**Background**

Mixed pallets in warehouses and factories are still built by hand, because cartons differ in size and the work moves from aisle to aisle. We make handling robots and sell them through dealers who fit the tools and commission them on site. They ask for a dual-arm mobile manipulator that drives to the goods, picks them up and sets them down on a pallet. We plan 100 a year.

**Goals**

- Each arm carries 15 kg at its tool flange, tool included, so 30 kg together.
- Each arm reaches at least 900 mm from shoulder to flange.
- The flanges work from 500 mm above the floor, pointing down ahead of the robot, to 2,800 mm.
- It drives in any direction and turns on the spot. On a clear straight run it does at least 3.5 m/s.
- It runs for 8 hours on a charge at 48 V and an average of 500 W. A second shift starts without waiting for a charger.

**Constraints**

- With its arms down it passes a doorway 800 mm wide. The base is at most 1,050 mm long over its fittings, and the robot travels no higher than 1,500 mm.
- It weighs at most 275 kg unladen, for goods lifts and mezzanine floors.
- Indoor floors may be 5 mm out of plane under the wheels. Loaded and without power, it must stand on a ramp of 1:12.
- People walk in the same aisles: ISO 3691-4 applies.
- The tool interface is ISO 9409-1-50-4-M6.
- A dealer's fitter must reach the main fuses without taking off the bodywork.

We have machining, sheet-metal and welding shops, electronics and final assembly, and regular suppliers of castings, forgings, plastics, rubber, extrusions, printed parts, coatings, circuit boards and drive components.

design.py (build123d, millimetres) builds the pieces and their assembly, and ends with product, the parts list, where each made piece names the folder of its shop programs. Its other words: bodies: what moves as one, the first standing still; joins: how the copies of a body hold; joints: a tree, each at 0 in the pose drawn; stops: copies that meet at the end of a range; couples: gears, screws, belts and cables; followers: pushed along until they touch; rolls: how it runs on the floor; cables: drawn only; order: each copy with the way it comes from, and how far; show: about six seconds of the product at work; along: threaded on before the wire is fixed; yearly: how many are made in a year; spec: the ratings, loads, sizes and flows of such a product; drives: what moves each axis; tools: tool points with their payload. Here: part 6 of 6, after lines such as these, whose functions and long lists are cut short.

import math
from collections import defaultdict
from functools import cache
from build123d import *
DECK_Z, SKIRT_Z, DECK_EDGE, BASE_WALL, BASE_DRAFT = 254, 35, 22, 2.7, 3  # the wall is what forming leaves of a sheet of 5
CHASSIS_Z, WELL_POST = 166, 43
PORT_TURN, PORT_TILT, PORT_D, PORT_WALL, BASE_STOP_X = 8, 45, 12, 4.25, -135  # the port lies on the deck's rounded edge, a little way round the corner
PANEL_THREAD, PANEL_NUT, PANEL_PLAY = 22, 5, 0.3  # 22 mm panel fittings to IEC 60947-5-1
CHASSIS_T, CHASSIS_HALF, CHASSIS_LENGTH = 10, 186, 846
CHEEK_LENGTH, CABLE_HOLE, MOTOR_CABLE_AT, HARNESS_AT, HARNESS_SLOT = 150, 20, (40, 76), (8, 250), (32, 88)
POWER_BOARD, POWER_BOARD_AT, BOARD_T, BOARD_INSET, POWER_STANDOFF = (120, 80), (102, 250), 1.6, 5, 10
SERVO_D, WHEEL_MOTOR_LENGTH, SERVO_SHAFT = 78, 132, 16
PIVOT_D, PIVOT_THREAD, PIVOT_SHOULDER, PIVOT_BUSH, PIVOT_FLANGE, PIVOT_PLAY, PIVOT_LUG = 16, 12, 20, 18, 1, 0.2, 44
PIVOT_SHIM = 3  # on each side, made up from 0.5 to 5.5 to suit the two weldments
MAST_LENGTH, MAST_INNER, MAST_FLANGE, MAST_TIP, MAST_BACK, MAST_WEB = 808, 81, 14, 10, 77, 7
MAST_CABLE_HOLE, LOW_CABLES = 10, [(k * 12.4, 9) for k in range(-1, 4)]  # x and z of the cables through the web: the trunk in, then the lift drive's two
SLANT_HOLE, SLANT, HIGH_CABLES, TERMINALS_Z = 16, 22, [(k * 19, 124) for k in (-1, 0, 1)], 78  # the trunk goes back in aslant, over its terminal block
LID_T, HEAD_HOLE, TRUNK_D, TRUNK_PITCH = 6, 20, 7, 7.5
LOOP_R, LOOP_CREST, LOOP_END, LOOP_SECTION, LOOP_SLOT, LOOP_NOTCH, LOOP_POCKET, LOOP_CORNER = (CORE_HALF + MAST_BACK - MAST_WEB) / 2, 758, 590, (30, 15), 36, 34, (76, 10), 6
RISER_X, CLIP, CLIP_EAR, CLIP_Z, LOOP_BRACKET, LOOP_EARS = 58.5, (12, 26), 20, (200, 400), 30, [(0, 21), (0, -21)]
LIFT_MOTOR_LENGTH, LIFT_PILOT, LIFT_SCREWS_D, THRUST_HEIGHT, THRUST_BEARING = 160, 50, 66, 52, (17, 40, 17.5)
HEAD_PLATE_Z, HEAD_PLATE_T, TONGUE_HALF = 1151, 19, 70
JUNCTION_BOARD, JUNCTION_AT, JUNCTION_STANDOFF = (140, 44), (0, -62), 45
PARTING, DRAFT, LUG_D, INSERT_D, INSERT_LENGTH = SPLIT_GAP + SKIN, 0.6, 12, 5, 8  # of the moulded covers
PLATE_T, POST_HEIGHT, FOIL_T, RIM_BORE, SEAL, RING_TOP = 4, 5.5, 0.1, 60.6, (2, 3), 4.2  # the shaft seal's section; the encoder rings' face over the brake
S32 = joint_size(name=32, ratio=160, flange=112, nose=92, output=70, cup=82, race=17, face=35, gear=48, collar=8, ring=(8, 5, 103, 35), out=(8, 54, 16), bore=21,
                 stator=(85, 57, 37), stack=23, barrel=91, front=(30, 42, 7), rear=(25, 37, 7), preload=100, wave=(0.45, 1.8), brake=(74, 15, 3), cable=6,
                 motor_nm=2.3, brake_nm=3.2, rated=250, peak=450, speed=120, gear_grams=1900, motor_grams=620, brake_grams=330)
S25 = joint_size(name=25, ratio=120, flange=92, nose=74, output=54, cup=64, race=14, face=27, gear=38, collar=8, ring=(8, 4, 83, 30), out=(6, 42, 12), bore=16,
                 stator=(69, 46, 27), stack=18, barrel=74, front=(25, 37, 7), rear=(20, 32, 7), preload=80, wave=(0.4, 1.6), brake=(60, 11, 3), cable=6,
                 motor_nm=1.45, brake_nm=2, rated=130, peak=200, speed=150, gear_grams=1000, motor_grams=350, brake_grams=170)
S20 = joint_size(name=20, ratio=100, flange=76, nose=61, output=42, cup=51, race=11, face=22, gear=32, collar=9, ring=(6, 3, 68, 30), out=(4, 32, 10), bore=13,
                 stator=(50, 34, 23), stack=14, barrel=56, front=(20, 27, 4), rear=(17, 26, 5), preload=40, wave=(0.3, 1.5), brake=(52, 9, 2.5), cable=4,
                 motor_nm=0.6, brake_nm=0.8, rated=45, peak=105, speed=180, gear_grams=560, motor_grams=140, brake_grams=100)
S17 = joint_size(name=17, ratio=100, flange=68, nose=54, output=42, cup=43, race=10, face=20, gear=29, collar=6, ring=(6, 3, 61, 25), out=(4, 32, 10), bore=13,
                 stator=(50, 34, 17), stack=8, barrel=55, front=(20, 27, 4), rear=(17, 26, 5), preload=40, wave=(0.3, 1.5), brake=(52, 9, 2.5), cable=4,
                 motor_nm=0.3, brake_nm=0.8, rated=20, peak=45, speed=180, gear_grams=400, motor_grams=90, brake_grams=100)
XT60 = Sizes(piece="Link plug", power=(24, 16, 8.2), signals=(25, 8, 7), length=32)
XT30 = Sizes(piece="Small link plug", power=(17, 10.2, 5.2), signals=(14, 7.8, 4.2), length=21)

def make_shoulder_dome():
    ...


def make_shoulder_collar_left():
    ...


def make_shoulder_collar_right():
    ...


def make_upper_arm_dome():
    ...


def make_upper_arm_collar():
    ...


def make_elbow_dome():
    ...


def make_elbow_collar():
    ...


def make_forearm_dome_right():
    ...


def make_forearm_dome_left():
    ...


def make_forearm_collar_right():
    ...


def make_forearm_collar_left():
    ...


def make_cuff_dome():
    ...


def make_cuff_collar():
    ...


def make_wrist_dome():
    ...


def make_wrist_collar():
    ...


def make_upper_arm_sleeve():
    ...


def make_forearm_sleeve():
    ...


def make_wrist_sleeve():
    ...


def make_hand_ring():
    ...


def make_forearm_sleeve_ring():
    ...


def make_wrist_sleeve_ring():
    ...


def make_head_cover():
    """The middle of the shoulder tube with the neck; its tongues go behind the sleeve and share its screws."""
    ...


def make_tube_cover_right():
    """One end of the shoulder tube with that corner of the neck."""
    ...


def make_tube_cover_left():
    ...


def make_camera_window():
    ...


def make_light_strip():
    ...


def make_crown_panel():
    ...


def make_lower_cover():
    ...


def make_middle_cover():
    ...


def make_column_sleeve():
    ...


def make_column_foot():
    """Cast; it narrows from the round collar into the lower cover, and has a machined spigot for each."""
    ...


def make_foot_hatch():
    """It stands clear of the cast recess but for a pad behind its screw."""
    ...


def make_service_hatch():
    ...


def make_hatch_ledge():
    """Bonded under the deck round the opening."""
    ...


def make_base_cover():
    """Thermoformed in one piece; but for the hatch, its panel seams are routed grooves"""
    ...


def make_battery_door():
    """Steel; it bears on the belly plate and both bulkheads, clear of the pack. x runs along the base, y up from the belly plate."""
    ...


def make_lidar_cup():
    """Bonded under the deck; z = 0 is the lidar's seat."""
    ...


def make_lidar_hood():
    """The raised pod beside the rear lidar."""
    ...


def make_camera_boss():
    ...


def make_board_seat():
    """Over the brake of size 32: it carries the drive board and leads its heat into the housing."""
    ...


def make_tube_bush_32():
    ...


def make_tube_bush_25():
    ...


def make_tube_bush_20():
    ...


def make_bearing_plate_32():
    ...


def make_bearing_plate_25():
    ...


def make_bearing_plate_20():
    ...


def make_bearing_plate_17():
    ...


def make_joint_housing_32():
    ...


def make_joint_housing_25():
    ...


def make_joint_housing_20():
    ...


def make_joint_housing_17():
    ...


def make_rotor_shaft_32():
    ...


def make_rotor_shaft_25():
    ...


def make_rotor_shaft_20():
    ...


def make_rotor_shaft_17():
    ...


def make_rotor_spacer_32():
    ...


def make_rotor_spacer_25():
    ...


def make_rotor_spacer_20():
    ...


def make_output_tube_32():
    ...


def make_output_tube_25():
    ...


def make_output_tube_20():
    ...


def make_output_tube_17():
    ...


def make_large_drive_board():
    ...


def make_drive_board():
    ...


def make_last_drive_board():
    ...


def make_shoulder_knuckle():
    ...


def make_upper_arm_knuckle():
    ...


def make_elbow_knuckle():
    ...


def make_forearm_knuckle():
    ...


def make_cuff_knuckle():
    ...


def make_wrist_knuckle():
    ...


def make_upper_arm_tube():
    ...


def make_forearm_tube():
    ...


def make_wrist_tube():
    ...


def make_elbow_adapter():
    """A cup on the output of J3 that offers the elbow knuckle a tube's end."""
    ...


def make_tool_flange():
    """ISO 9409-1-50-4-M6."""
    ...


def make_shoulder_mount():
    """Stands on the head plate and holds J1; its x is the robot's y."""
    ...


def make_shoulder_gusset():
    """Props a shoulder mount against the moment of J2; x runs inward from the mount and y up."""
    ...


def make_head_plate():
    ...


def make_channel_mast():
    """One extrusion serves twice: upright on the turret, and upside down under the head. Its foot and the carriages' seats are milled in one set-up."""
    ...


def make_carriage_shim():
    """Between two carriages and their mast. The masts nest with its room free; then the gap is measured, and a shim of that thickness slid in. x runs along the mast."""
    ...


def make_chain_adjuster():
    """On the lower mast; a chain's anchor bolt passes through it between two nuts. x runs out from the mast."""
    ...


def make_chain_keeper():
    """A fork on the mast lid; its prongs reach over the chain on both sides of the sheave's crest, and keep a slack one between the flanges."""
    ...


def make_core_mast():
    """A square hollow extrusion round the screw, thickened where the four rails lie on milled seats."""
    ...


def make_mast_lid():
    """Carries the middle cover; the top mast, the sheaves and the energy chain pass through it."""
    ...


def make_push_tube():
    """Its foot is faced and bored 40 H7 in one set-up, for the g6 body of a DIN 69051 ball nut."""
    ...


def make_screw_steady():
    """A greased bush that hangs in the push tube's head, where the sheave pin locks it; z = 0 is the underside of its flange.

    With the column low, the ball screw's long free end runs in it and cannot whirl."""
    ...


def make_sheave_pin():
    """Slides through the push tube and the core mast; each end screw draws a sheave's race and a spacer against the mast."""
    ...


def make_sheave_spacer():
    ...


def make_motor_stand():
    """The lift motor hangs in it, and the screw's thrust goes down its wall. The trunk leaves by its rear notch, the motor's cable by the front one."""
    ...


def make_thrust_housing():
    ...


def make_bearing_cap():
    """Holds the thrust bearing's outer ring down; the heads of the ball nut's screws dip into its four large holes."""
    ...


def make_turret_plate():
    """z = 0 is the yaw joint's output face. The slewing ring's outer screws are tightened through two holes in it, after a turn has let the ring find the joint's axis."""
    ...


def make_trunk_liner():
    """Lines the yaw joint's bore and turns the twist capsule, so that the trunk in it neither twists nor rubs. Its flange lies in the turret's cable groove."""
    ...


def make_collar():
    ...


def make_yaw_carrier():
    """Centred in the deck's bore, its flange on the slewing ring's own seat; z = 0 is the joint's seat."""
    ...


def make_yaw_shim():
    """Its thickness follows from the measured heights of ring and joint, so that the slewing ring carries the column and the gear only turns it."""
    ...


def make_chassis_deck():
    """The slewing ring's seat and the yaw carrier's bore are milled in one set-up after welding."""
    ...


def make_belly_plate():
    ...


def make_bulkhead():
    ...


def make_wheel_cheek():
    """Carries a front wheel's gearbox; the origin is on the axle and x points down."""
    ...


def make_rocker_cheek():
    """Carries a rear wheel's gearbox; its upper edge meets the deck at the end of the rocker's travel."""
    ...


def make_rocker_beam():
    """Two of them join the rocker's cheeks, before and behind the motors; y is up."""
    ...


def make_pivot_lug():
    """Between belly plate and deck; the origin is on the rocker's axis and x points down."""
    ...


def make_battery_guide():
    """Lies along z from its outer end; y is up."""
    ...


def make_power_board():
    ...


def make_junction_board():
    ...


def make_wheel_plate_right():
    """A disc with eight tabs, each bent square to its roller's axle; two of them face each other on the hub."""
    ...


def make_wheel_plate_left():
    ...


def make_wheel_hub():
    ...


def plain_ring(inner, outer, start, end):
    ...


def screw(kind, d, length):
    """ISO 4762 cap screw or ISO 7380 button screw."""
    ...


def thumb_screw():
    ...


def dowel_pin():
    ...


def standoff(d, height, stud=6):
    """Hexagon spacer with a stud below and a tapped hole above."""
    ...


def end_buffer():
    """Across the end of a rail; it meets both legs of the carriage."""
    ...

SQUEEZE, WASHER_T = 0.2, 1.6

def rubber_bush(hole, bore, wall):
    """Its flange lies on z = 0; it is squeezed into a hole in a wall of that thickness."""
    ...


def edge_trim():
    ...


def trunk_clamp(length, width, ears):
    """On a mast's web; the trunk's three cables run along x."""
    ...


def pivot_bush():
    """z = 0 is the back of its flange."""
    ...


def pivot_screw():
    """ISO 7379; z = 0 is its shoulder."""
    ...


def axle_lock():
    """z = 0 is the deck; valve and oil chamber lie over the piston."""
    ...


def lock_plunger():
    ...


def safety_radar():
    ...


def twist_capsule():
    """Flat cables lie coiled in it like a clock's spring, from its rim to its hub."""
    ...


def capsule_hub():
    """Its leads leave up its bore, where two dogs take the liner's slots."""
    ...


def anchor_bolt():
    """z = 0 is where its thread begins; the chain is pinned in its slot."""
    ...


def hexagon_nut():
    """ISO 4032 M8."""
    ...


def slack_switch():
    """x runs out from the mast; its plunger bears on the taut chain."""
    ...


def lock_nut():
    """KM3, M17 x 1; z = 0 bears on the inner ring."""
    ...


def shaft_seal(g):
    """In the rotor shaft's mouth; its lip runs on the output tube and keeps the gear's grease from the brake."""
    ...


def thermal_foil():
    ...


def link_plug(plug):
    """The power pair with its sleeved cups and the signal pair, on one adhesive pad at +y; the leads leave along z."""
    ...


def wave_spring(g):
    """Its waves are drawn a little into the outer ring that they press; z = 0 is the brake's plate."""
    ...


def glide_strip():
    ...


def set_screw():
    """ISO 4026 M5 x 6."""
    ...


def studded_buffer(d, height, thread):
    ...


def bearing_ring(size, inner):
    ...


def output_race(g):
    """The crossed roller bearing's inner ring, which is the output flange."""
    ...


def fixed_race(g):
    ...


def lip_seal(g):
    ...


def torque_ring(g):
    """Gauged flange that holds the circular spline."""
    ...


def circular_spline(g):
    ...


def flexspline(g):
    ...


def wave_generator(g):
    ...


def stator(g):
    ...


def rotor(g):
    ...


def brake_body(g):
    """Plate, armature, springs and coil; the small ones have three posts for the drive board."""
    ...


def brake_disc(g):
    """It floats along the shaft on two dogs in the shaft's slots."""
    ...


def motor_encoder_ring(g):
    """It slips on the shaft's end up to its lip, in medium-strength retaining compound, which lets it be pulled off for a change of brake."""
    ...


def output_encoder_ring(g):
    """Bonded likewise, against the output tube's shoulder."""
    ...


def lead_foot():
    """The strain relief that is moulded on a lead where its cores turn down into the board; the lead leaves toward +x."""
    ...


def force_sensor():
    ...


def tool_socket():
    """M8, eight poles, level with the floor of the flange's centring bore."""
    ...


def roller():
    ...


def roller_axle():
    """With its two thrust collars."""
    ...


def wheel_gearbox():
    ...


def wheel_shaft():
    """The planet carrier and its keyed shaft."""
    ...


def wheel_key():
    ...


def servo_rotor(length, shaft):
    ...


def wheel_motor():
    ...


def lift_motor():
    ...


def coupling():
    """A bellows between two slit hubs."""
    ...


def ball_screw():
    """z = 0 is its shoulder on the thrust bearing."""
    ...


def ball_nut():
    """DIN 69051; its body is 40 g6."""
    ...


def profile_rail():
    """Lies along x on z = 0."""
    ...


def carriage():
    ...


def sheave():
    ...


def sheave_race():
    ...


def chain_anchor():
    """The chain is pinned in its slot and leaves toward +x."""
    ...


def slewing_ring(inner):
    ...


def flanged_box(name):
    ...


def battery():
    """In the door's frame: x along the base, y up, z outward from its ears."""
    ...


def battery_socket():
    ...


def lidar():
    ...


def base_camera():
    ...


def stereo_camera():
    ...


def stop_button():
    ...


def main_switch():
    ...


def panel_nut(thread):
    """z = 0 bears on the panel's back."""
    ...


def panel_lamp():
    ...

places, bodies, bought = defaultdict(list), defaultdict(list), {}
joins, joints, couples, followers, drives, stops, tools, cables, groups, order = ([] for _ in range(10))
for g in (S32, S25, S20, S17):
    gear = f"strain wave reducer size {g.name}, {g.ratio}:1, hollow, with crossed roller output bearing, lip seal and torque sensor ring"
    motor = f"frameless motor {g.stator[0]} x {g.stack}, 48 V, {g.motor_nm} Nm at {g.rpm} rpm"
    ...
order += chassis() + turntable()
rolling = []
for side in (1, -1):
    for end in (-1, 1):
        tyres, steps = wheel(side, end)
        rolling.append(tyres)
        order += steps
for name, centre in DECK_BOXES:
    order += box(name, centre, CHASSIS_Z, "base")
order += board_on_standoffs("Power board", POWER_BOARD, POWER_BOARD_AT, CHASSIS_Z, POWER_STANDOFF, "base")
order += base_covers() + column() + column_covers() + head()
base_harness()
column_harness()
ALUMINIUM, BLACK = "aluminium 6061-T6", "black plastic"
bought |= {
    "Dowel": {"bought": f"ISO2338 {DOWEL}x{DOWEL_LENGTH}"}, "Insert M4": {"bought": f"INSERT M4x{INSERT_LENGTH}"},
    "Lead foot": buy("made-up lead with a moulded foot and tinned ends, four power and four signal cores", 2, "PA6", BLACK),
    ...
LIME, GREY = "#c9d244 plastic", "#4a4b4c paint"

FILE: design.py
MADE = {  # material and finish: pieces
    ("PC-ABS", LIME): [*(f"{link} {half}" for link in ("Upper arm", "Elbow", "Cuff", "Wrist") for half in ("dome", "collar")), "Forearm dome right", "Forearm dome left",
                       "Forearm collar right", "Forearm collar left", "Upper arm sleeve", "Forearm sleeve", "Wrist sleeve", "Hand ring"],
    ("PC-ABS", "#505257 plastic"): ["Shoulder dome"], ("ABS", LIME): ["Forearm sleeve ring", "Wrist sleeve ring"],
    ("PA12", "#505257 paint"): ["Head cover", "Tube cover right", "Tube cover left", "Shoulder collar right", "Shoulder collar left"],
    ("PA12", GREY): ["Foot hatch", "Lidar cup", "Camera boss"], ("aluminium A356", GREY): ["Column foot"],
    ("ABS", "#4a4b4c plastic"): ["Base cover", "Service hatch", "Lidar hood"], ("acrylic", "#17181a plastic"): ["Camera window"], ("acrylic", "#e4e0d6 plastic"): ["Light strip", "Crown panel"],
    ("aluminium 5052-H32", GREY): ["Lower cover", "Middle cover", "Column sleeve", "Mast lid"], ("aluminium 5052-H32", "aluminium"): ["Hatch ledge"], ("mild steel S235", GREY): ["Battery door"],
    ("aluminium 6063-T6", "aluminium"): ["Channel mast", "Core mast"], (ALUMINIUM, GREY): ["Collar"], (ALUMINIUM, "black paint"): ["Wheel hub"],
    (ALUMINIUM, "aluminium"): [*(f"{piece} {g.name}" for piece in ("Bearing plate", "Joint housing") for g in (S32, S25, S20, S17)),
                               *(f"{link} knuckle" for link in ("Upper arm", "Elbow", "Wrist")), "Upper arm tube", "Forearm tube", "Wrist tube", "Elbow adapter",
                               "Tool flange", "Shoulder mount", "Head plate", "Push tube", "Motor stand", "Thrust housing", "Turret plate", "Yaw carrier", "Battery guide",
                               "Board seat", "Chain adjuster", "Chain keeper"],
    ("acetal (POM)", "white plastic"): [*(f"Tube bush {g.name}" for g in (S32, S25, S20)), "Screw steady"], ("structural steel S355", "zinc steel"): ["Bearing cap"],
    ("steel C45", "steel"): [*(f"Rotor shaft {g.name}" for g in (S32, S25, S20, S17)), *(f"Rotor spacer {g.name}" for g in (S32, S25, S20))],
    ("stainless steel 304", "stainless steel"): [*(f"Output tube {g.name}" for g in (S32, S25, S20, S17)), "Sheave spacer", "Yaw shim", "Carriage shim"],
    ("mild steel S235", "black paint"): ["Chassis deck", "Belly plate", "Bulkhead", "Wheel cheek", "Pivot lug", "Rocker cheek", "Rocker beam"],
    ("structural steel S355", "#1c1d1f paint"): ["Wheel plate right", "Wheel plate left"],
    ("FR4", "green plastic"): ["Large drive board", "Drive board", "Last drive board", "Power board", "Junction board"],
    ("aluminium 7075-T6", "aluminium"): ["Shoulder knuckle", "Forearm knuckle", "Cuff knuckle", "Shoulder gusset"],  # the knuckles see 215 MPa at most under the rated load
    ("alloy steel 42CrMo4", "steel"): ["Sheave pin"],  # quenched and tempered bar; 330 MPa at the lift's rated force
    ("PA12", "white plastic"): ["Trunk liner"]}
made = {name: {"folder": name.lower().replace(" ", "_"), "material": material, "finish": finish} for (material, finish), names in MADE.items() for name in names}


def both(**moves):
    return {f"{hand} {joint}": value for hand in ("right", "left") for joint, value in moves.items()}


def copies(piece, shape):
    return [at * shape for at in places[piece]]


if __name__ == "__main__":
    assembly = Compound(children=[
        *copies("Belly plate", make_belly_plate()),  # Belly plate
        *copies("Chassis deck", make_chassis_deck()),  # Chassis deck
        *copies("Bulkhead", make_bulkhead()),  # Bulkhead
        *copies("Wheel cheek", make_wheel_cheek()),  # Wheel cheek
        *copies("Pivot lug", make_pivot_lug()),  # Pivot lug
        *copies("Rocker cheek", make_rocker_cheek()),  # Rocker cheek
        *copies("Rocker beam", make_rocker_beam()),  # Rocker beam
        *copies("Battery guide", make_battery_guide()),  # Battery guide

        *copies("Yaw carrier", make_yaw_carrier()),  # Yaw carrier
        *copies("Joint housing 32", make_joint_housing_32()),  # Joint housing 32
        *copies("Bearing plate 32", make_bearing_plate_32()),  # Bearing plate 32
        *copies("Rotor shaft 32", make_rotor_shaft_32()),  # Rotor shaft 32
        *copies("Rotor spacer 32", make_rotor_spacer_32()),  # Rotor spacer 32
        *copies("Output tube 32", make_output_tube_32()),  # Output tube 32
        *copies("Drive board", make_drive_board()),  # Drive board
        *copies("Large drive board", make_large_drive_board()),  # Large drive board
        *copies("Last drive board", make_last_drive_board()),  # Last drive board
        *copies("Board seat", make_board_seat()),  # Board seat
        *copies("Tube bush 32", make_tube_bush_32()),  # Tube bush 32
        *copies("Tube bush 25", make_tube_bush_25()),  # Tube bush 25
        *copies("Tube bush 20", make_tube_bush_20()),  # Tube bush 20
        *copies("Yaw shim", make_yaw_shim()),  # Yaw shim
        *copies("Wheel hub", make_wheel_hub()),  # Wheel hub
        *copies("Wheel plate right", make_wheel_plate_right()),  # Wheel plate right
        *copies("Wheel plate left", make_wheel_plate_left()),  # Wheel plate left
        *copies("Power board", make_power_board()),  # Power board
        *copies("Base cover", make_base_cover()),  # Base cover
        *copies("Hatch ledge", make_hatch_ledge()),  # Hatch ledge
        *copies("Service hatch", make_service_hatch()),  # Service hatch
        *copies("Lidar cup", make_lidar_cup()),  # Lidar cup
        *copies("Lidar hood", make_lidar_hood()),  # Lidar hood
        *copies("Camera boss", make_camera_boss()),  # Camera boss
        *copies("Battery door", make_battery_door()),  # Battery door
        *copies("Channel mast", make_channel_mast()),  # Channel mast
        *copies("Carriage shim", make_carriage_shim()),  # Carriage shim
        *copies("Chain adjuster", make_chain_adjuster()),  # Chain adjuster
        *copies("Chain keeper", make_chain_keeper()),  # Chain keeper
        *copies("Turret plate", make_turret_plate()),  # Turret plate
        *copies("Trunk liner", make_trunk_liner()),  # Trunk liner
        *copies("Collar", make_collar()),  # Collar
        *copies("Thrust housing", make_thrust_housing()),  # Thrust housing
        *copies("Bearing cap", make_bearing_cap()),  # Bearing cap
        *copies("Push tube", make_push_tube()),  # Push tube
        *copies("Screw steady", make_screw_steady()),  # Screw steady
        *copies("Motor stand", make_motor_stand()),  # Motor stand
        *copies("Core mast", make_core_mast()),  # Core mast
        *copies("Sheave pin", make_sheave_pin()),  # Sheave pin
        *copies("Sheave spacer", make_sheave_spacer()),  # Sheave spacer
        *copies("Column foot", make_column_foot()),  # Column foot
        *copies("Foot hatch", make_foot_hatch()),  # Foot hatch
        *copies("Mast lid", make_mast_lid()),  # Mast lid
        *copies("Middle cover", make_middle_cover()),  # Middle cover
        *copies("Column sleeve", make_column_sleeve()),  # Column sleeve
        *copies("Lower cover", make_lower_cover()),  # Lower cover
        *copies("Head plate", make_head_plate()),  # Head plate
        *copies("Shoulder mount", make_shoulder_mount()),  # Shoulder mount
        *copies("Shoulder gusset", make_shoulder_gusset()),  # Shoulder gusset
        *copies("Junction board", make_junction_board()),  # Junction board
        *copies("Joint housing 25", make_joint_housing_25()),  # Joint housing 25
        *copies("Bearing plate 25", make_bearing_plate_25()),  # Bearing plate 25
        *copies("Rotor shaft 25", make_rotor_shaft_25()),  # Rotor shaft 25
        *copies("Rotor spacer 25", make_rotor_spacer_25()),  # Rotor spacer 25
        *copies("Output tube 25", make_output_tube_25()),  # Output tube 25
        *copies("Joint housing 20", make_joint_housing_20()),  # Joint housing 20
        *copies("Bearing plate 20", make_bearing_plate_20()),  # Bearing plate 20
        *copies("Rotor shaft 20", make_rotor_shaft_20()),  # Rotor shaft 20
        *copies("Rotor spacer 20", make_rotor_spacer_20()),  # Rotor spacer 20
        *copies("Output tube 20", make_output_tube_20()),  # Output tube 20
        *copies("Joint housing 17", make_joint_housing_17()),  # Joint housing 17
        *copies("Bearing plate 17", make_bearing_plate_17()),  # Bearing plate 17
        *copies("Rotor shaft 17", make_rotor_shaft_17()),  # Rotor shaft 17
        *copies("Output tube 17", make_output_tube_17()),  # Output tube 17
        *copies("Tool flange", make_tool_flange()),  # Tool flange
        *copies("Wrist tube", make_wrist_tube()),  # Wrist tube
        *copies("Wrist sleeve", make_wrist_sleeve()),  # Wrist sleeve
        *copies("Wrist sleeve ring", make_wrist_sleeve_ring()),  # Wrist sleeve ring
        *copies("Wrist knuckle", make_wrist_knuckle()),  # Wrist knuckle
        *copies("Wrist collar", make_wrist_collar()),  # Wrist collar
        *copies("Wrist dome", make_wrist_dome()),  # Wrist dome
        *copies("Hand ring", make_hand_ring()),  # Hand ring
        *copies("Forearm tube", make_forearm_tube()),  # Forearm tube
        *copies("Forearm sleeve", make_forearm_sleeve()),  # Forearm sleeve
        *copies("Forearm sleeve ring", make_forearm_sleeve_ring()),  # Forearm sleeve ring
        *copies("Forearm knuckle", make_forearm_knuckle()),  # Forearm knuckle
        *copies("Forearm collar right", make_forearm_collar_right()),  # Forearm collar right
        *copies("Cuff knuckle", make_cuff_knuckle()),  # Cuff knuckle
        *copies("Cuff collar", make_cuff_collar()),  # Cuff collar
        *copies("Cuff dome", make_cuff_dome()),  # Cuff dome
        *copies("Upper arm tube", make_upper_arm_tube()),  # Upper arm tube
        *copies("Upper arm sleeve", make_upper_arm_sleeve()),  # Upper arm sleeve
        *copies("Upper arm knuckle", make_upper_arm_knuckle()),  # Upper arm knuckle
        *copies("Upper arm collar", make_upper_arm_collar()),  # Upper arm collar
        *copies("Upper arm dome", make_upper_arm_dome()),  # Upper arm dome
        *copies("Elbow adapter", make_elbow_adapter()),  # Elbow adapter
        *copies("Elbow knuckle", make_elbow_knuckle()),  # Elbow knuckle
        *copies("Elbow collar", make_elbow_collar()),  # Elbow collar
        *copies("Elbow dome", make_elbow_dome()),  # Elbow dome
        *copies("Forearm dome right", make_forearm_dome_right()),  # Forearm dome right
        *copies("Shoulder knuckle", make_shoulder_knuckle()),  # Shoulder knuckle
        *copies("Shoulder collar right", make_shoulder_collar_right()),  # Shoulder collar right
        *copies("Shoulder dome", make_shoulder_dome()),  # Shoulder dome
        *copies("Tube cover right", make_tube_cover_right()),  # Tube cover right
        *copies("Forearm collar left", make_forearm_collar_left()),  # Forearm collar left
        *copies("Forearm dome left", make_forearm_dome_left()),  # Forearm dome left
        *copies("Shoulder collar left", make_shoulder_collar_left()),  # Shoulder collar left
        *copies("Tube cover left", make_tube_cover_left()),  # Tube cover left
        *copies("Head cover", make_head_cover()),  # Head cover
        *copies("Camera window", make_camera_window()),  # Camera window
        *copies("Light strip", make_light_strip()),  # Light strip
        *copies("Crown panel", make_crown_panel()),  # Crown panel
        *copies("Battery socket", battery_socket()),  # Battery socket
        *copies("Grommet 20", rubber_bush(CABLE_HOLE, 15, CHASSIS_T)),  # Grommet 20
        *copies("Edge trim", edge_trim()),  # Edge trim
        *copies("Pivot bush", pivot_bush()),  # Pivot bush
        *copies("Pivot screw", pivot_screw()),  # Pivot screw
        *copies("Pivot shim", plain_ring(PIVOT_D + 0.1, 22, 0, PIVOT_SHIM)),  # Pivot shim
        *copies("Axle lock", axle_lock()),  # Axle lock
        *copies("Lock plunger", lock_plunger()),  # Lock plunger
        *copies("Twist capsule", twist_capsule()),  # Twist capsule
        *copies("Capsule hub", capsule_hub()),  # Capsule hub
        *copies("Safety radar", safety_radar()),  # Safety radar
        *copies("Stator 32", stator(S32)),  # Stator 32
        *copies("Rotor 32", rotor(S32)),  # Rotor 32
        *copies("Lead sleeve", plain_ring(2, 2.96, 0, PLATE_T + 0.5)),  # Lead sleeve
        *copies("Bearing 6806 inner", bearing_ring(S32.front, True)),  # Bearing 6806 inner
        *copies("Bearing 6806 outer", bearing_ring(S32.front, False)),  # Bearing 6806 outer
        *copies("Bearing 6805 inner", bearing_ring(S32.rear, True)),  # Bearing 6805 inner
        *copies("Bearing 6805 outer", bearing_ring(S32.rear, False)),  # Bearing 6805 outer
        *copies("Output bearing inner 32", output_race(S32)),  # Output bearing inner 32
        *copies("Flexspline 32", flexspline(S32)),  # Flexspline 32
        *copies("Wave generator 32", wave_generator(S32)),  # Wave generator 32
        *copies("Output bearing outer 32", fixed_race(S32)),  # Output bearing outer 32
        *copies("Lip seal 32", lip_seal(S32)),  # Lip seal 32
        *copies("Shaft seal 32", shaft_seal(S32)),  # Shaft seal 32
        *copies("Torque ring 32", torque_ring(S32)),  # Torque ring 32
        *copies("Circular spline 32", circular_spline(S32)),  # Circular spline 32
        *copies("Brake 32", brake_body(S32)),  # Brake 32
        *copies("Brake disc 32", brake_disc(S32)),  # Brake disc 32
        *copies("Motor encoder ring 32", motor_encoder_ring(S32)),  # Motor encoder ring 32
        *copies("Output encoder ring 32", output_encoder_ring(S32)),  # Output encoder ring 32
        *copies("Wave spring 37", wave_spring(S32)),  # Wave spring 37
        *copies("Wave spring 32", wave_spring(S25)),  # Wave spring 32
        *copies("Wave spring 26", wave_spring(S20)),  # Wave spring 26
        *copies("Lead foot", lead_foot()),  # Lead foot
        *copies("Link plug", link_plug(XT60)),  # Link plug
        *copies("Small link plug", link_plug(XT30)),  # Small link plug
        *copies("Thermal foil", thermal_foil()),  # Thermal foil
        *copies("Dowel", dowel_pin()),  # Dowel
        *copies("Slewing ring outer", slewing_ring(False)),  # Slewing ring outer
        *copies("Slewing ring inner", slewing_ring(True)),  # Slewing ring inner
        *copies("Wheel motor", wheel_motor()),  # Wheel motor
        *copies("Wheel motor rotor", servo_rotor(WHEEL_MOTOR_LENGTH, 19)),  # Wheel motor rotor
        *copies("Wheel shaft", wheel_shaft()),  # Wheel shaft
        *copies("Wheel key", wheel_key()),  # Wheel key
        *copies("Roller", roller()),  # Roller
        *copies("Roller axle", roller_axle()),  # Roller axle
        *copies("Wheel gearbox", wheel_gearbox()),  # Wheel gearbox
        *copies("Hub washer", plain_ring(8.4, 32, 0, 3)),  # Hub washer
        *copies("Wheel drive", flanged_box("Wheel drive")),  # Wheel drive
        *copies("Safety controller", flanged_box("Safety controller")),  # Safety controller
        *copies("Network switch", flanged_box("Network switch")),  # Network switch
        *copies("Inertial unit", flanged_box("Inertial unit")),  # Inertial unit
        *copies("Brake resistor", flanged_box("Brake resistor")),  # Brake resistor
        *copies("Vision computer", flanged_box("Vision computer")),  # Vision computer
        *copies("Contactor", flanged_box("Contactor")),  # Contactor
        *copies("Precharge relay", flanged_box("Precharge relay")),  # Precharge relay
        *copies("Radio stop receiver", flanged_box("Radio stop receiver")),  # Radio stop receiver
        *copies("Converter", flanged_box("Converter")),  # Converter
        *copies("Standoff M3x10", standoff(3, POWER_STANDOFF)),  # Standoff M3x10
        *copies("Lidar", lidar()),  # Lidar
        *copies("Base camera", base_camera()),  # Base camera
        *copies("Status lamp", panel_lamp()),  # Status lamp
        *copies("Panel nut M12", panel_nut(PORT_D)),  # Panel nut M12
        *copies("Stop button", stop_button()),  # Stop button
        *copies("Panel nut M22", panel_nut(PANEL_THREAD)),  # Panel nut M22
        *copies("Main switch", main_switch()),  # Main switch
        *copies("Standoff M6x43", standoff(6, WELL_POST)),  # Standoff M6x43
        *copies("Cover post", studded_buffer(14, DECK_Z - BASE_WALL - CHASSIS_Z, 6)),  # Cover post
        *copies("Battery", battery()),  # Battery
        *copies("Thumb screw", thumb_screw()),  # Thumb screw
        *copies("Grommet 10", rubber_bush(MAST_CABLE_HOLE, TRUNK_D + 0.6, MAST_WEB)),  # Grommet 10
        *copies("Grommet 16", rubber_bush(SLANT_HOLE, 13, MAST_WEB)),  # Grommet 16
        *copies("Terminal block", flanged_box("Terminal block")),  # Terminal block
        *copies("Lift motor", lift_motor()),  # Lift motor
        *copies("Lift motor rotor", servo_rotor(LIFT_MOTOR_LENGTH, 22)),  # Lift motor rotor
        *copies("Coupling", coupling()),  # Coupling
        *copies("Thrust bearing inner", bearing_ring(THRUST_BEARING, True)),  # Thrust bearing inner
        *copies("Thrust bearing outer", bearing_ring(THRUST_BEARING, False)),  # Thrust bearing outer
        *copies("Ball screw", ball_screw()),  # Ball screw
        *copies("Ball nut", ball_nut()),  # Ball nut
        *copies("Lock nut", lock_nut()),  # Lock nut
        *copies("Carriage", carriage()),  # Carriage
        *copies("Buffer", end_buffer()),  # Buffer
        *copies("Profile rail", profile_rail()),  # Profile rail
        *copies("Sheave race", sheave_race()),  # Sheave race
        *copies("Sheave", sheave()),  # Sheave
        *copies("Sheave washer", plain_ring(6.4, 18, 0, WASHER_T)),  # Sheave washer
        *copies("Cover washer", plain_ring(6.4, 18, 0, WASHER_T)),  # Cover washer
        *copies("Lift drive", flanged_box("Lift drive")),  # Lift drive
        *copies("Set screw", set_screw()),  # Set screw
        *copies("Chain anchor", chain_anchor()),  # Chain anchor
        *copies("Anchor bolt", anchor_bolt()),  # Anchor bolt
        *copies("Nut M8", hexagon_nut()),  # Nut M8
        *copies("Slack switch", slack_switch()),  # Slack switch
        *copies("Trunk clip", trunk_clamp(*CLIP, [(0, -CLIP_EAR)])),  # Trunk clip
        *copies("Energy chain end", trunk_clamp(LOOP_BRACKET, LOOP_SECTION[0], LOOP_EARS)),  # Energy chain end
        *copies("Glide strip", glide_strip()),  # Glide strip
        *copies("Cable grip", rubber_bush(HEAD_HOLE, 15.6, HEAD_PLATE_T)),  # Cable grip
        *copies("Standoff M3x45", standoff(3, JUNCTION_STANDOFF)),  # Standoff M3x45
        *copies("Stator 25", stator(S25)),  # Stator 25
        *copies("Rotor 25", rotor(S25)),  # Rotor 25
        *copies("Bearing 6804 inner", bearing_ring(S25.rear, True)),  # Bearing 6804 inner
        *copies("Bearing 6804 outer", bearing_ring(S25.rear, False)),  # Bearing 6804 outer
        *copies("Output bearing inner 25", output_race(S25)),  # Output bearing inner 25
        *copies("Flexspline 25", flexspline(S25)),  # Flexspline 25
        *copies("Wave generator 25", wave_generator(S25)),  # Wave generator 25
        *copies("Output bearing outer 25", fixed_race(S25)),  # Output bearing outer 25
        *copies("Lip seal 25", lip_seal(S25)),  # Lip seal 25
        *copies("Shaft seal 25", shaft_seal(S25)),  # Shaft seal 25
        *copies("Torque ring 25", torque_ring(S25)),  # Torque ring 25
        *copies("Circular spline 25", circular_spline(S25)),  # Circular spline 25
        *copies("Brake 25", brake_body(S25)),  # Brake 25
        *copies("Brake disc 25", brake_disc(S25)),  # Brake disc 25
        *copies("Motor encoder ring 25", motor_encoder_ring(S25)),  # Motor encoder ring 25
        *copies("Output encoder ring 25", output_encoder_ring(S25)),  # Output encoder ring 25
        *copies("Stator 20", stator(S20)),  # Stator 20
        *copies("Rotor 20", rotor(S20)),  # Rotor 20
        *copies("Bearing 6704 inner", bearing_ring(S20.front, True)),  # Bearing 6704 inner
        *copies("Bearing 6704 outer", bearing_ring(S20.front, False)),  # Bearing 6704 outer
        *copies("Bearing 6803 inner", bearing_ring(S20.rear, True)),  # Bearing 6803 inner
        *copies("Bearing 6803 outer", bearing_ring(S20.rear, False)),  # Bearing 6803 outer
        *copies("Output bearing inner 20", output_race(S20)),  # Output bearing inner 20
        *copies("Flexspline 20", flexspline(S20)),  # Flexspline 20
        *copies("Wave generator 20", wave_generator(S20)),  # Wave generator 20
        *copies("Output bearing outer 20", fixed_race(S20)),  # Output bearing outer 20
        *copies("Lip seal 20", lip_seal(S20)),  # Lip seal 20
        *copies("Shaft seal 20", shaft_seal(S20)),  # Shaft seal 20
        *copies("Torque ring 20", torque_ring(S20)),  # Torque ring 20
        *copies("Circular spline 20", circular_spline(S20)),  # Circular spline 20
        *copies("Brake 20", brake_body(S20)),  # Brake 20
        *copies("Brake disc 20", brake_disc(S20)),  # Brake disc 20
        *copies("Motor encoder ring 20", motor_encoder_ring(S20)),  # Motor encoder ring 20
        *copies("Output encoder ring 20", output_encoder_ring(S20)),  # Output encoder ring 20
        *copies("Stator 17", stator(S17)),  # Stator 17
        *copies("Rotor 17", rotor(S17)),  # Rotor 17
        *copies("Output bearing inner 17", output_race(S17)),  # Output bearing inner 17
        *copies("Flexspline 17", flexspline(S17)),  # Flexspline 17
        *copies("Wave generator 17", wave_generator(S17)),  # Wave generator 17
        *copies("Output bearing outer 17", fixed_race(S17)),  # Output bearing outer 17
        *copies("Lip seal 17", lip_seal(S17)),  # Lip seal 17
        *copies("Shaft seal 17", shaft_seal(S17)),  # Shaft seal 17
        *copies("Torque ring 17", torque_ring(S17)),  # Torque ring 17
        *copies("Circular spline 17", circular_spline(S17)),  # Circular spline 17
        *copies("Brake 17", brake_body(S17)),  # Brake 17
        *copies("Brake disc 17", brake_disc(S17)),  # Brake disc 17
        *copies("Motor encoder ring 17", motor_encoder_ring(S17)),  # Motor encoder ring 17
        *copies("Output encoder ring 17", output_encoder_ring(S17)),  # Output encoder ring 17
        *copies("Insert M4", plain_ring(4, INSERT_D, -INSERT_LENGTH, 0)),  # Insert M4
        *copies("Force sensor", force_sensor()),  # Force sensor
        *copies("Tool socket", tool_socket()),  # Tool socket
        *copies("Stereo camera", stereo_camera()),  # Stereo camera
        *copies("Button screw M2.5x6", screw("Button", 2.5, 6)),  # Button screw M2.5x6
        *copies("Cap screw M2.5x8", screw("Cap", 2.5, 8)),  # Cap screw M2.5x8
        *copies("Cap screw M2.5x10", screw("Cap", 2.5, 10)),  # Cap screw M2.5x10
        *copies("Button screw M3x6", screw("Button", 3, 6)),  # Button screw M3x6
        *copies("Cap screw M3x6", screw("Cap", 3, 6)),  # Cap screw M3x6
        *copies("Button screw M3x8", screw("Button", 3, 8)),  # Button screw M3x8
        *copies("Cap screw M3x12", screw("Cap", 3, 12)),  # Cap screw M3x12
        *copies("Button screw M3x16", screw("Button", 3, 16)),  # Button screw M3x16
        *copies("Cap screw M3x25", screw("Cap", 3, 25)),  # Cap screw M3x25
        *copies("Cap screw M3x30", screw("Cap", 3, 30)),  # Cap screw M3x30
        *copies("Button screw M4x8", screw("Button", 4, 8)),  # Button screw M4x8
        *copies("Button screw M4x10", screw("Button", 4, 10)),  # Button screw M4x10
        *copies("Cap screw M4x10", screw("Cap", 4, 10)),  # Cap screw M4x10
        *copies("Button screw M4x12", screw("Button", 4, 12)),  # Button screw M4x12
        *copies("Cap screw M4x16", screw("Cap", 4, 16)),  # Cap screw M4x16
        *copies("Button screw M4x25", screw("Button", 4, 25)),  # Button screw M4x25
        *copies("Cap screw M4x25", screw("Cap", 4, 25)),  # Cap screw M4x25
        *copies("Button screw M4x30", screw("Button", 4, 30)),  # Button screw M4x30
        *copies("Cap screw M4x30", screw("Cap", 4, 30)),  # Cap screw M4x30
        *copies("Button screw M4x35", screw("Button", 4, 35)),  # Button screw M4x35
        *copies("Button screw M5x8", screw("Button", 5, 8)),  # Button screw M5x8
        *copies("Button screw M5x12", screw("Button", 5, 12)),  # Button screw M5x12
        *copies("Cap screw M5x12", screw("Cap", 5, 12)),  # Cap screw M5x12
        *copies("Button screw M5x16", screw("Button", 5, 16)),  # Button screw M5x16
        *copies("Cap screw M5x16", screw("Cap", 5, 16)),  # Cap screw M5x16
        *copies("Button screw M5x20", screw("Button", 5, 20)),  # Button screw M5x20
        *copies("Cap screw M5x20", screw("Cap", 5, 20)),  # Cap screw M5x20
        *copies("Cap screw M5x35", screw("Cap", 5, 35)),  # Cap screw M5x35
        *copies("Cap screw M5x40", screw("Cap", 5, 40)),  # Cap screw M5x40
        *copies("Button screw M6x12", screw("Button", 6, 12)),  # Button screw M6x12
        *copies("Cap screw M6x12", screw("Cap", 6, 12)),  # Cap screw M6x12
        *copies("Button screw M6x16", screw("Button", 6, 16)),  # Button screw M6x16
        *copies("Cap screw M6x16", screw("Cap", 6, 16)),  # Cap screw M6x16
        *copies("Cap screw M8x16", screw("Cap", 8, 16)),  # Cap screw M8x16
        *copies("Cap screw M8x20", screw("Cap", 8, 20)),  # Cap screw M8x20
        *copies("Cap screw M8x25", screw("Cap", 8, 25)),  # Cap screw M8x25
        *copies("Cap screw M8x30", screw("Cap", 8, 30)),  # Cap screw M8x30
        *copies("Cap screw M8x35", screw("Cap", 8, 35)),  # Cap screw M8x35
    ])

product = {
    "name": "Dual-arm mobile manipulator",
    "yearly": 100,
    "pieces": made | bought,
    "bodies": dict(bodies),
    "joins": joins,
    "joints": joints,
    "stops": stops,
    "couples": couples,
    "followers": followers,
    "drives": drives,
    "tools": tools,
    "rolls": {"along": [0, -1, 0], "wheels": rolling},  # the wheels also drive it sideways and turn it on the spot
    "cables": cables,
    "order": groups + order,
    "show": [
        {"move": {"roll": 500, "lift": -40, **both(J1=25, J2=22, J4=-30, J6=40)}, "seconds": 1.4},
        {"move": both(J2=6, J3=-6, J5=-80, J6=0, J7=60), "seconds": 1},
        {"move": {"lift": 420, **both(J1=55, J4=-45)}, "seconds": 1.6},
        {"move": {"yaw": 85, **both(J1=75, J4=-70, J7=-60)}, "seconds": 1.3},
        {"move": {"lift": 250, **both(J2=40, J3=25, J5=0, J6=86)}, "seconds": 1},
        {"move": {"roll": 0, "yaw": 0, "lift": 0, **both(J1=0, J2=0, J3=0, J4=0, J6=0, J7=0)}, "seconds": 1.7}],
    "spec": {"grams": 225000, "volts": 48, "watts": 500, "run_hours": 8, "mates": [[tool["on"], "PCD 50"] for tool in tools],
             "loads": [{"on": tool["on"], "newtons": 10 * tool["payload_kg"], "way": [0, 0, -1], "at": tool["at"]} for tool in tools]},
}
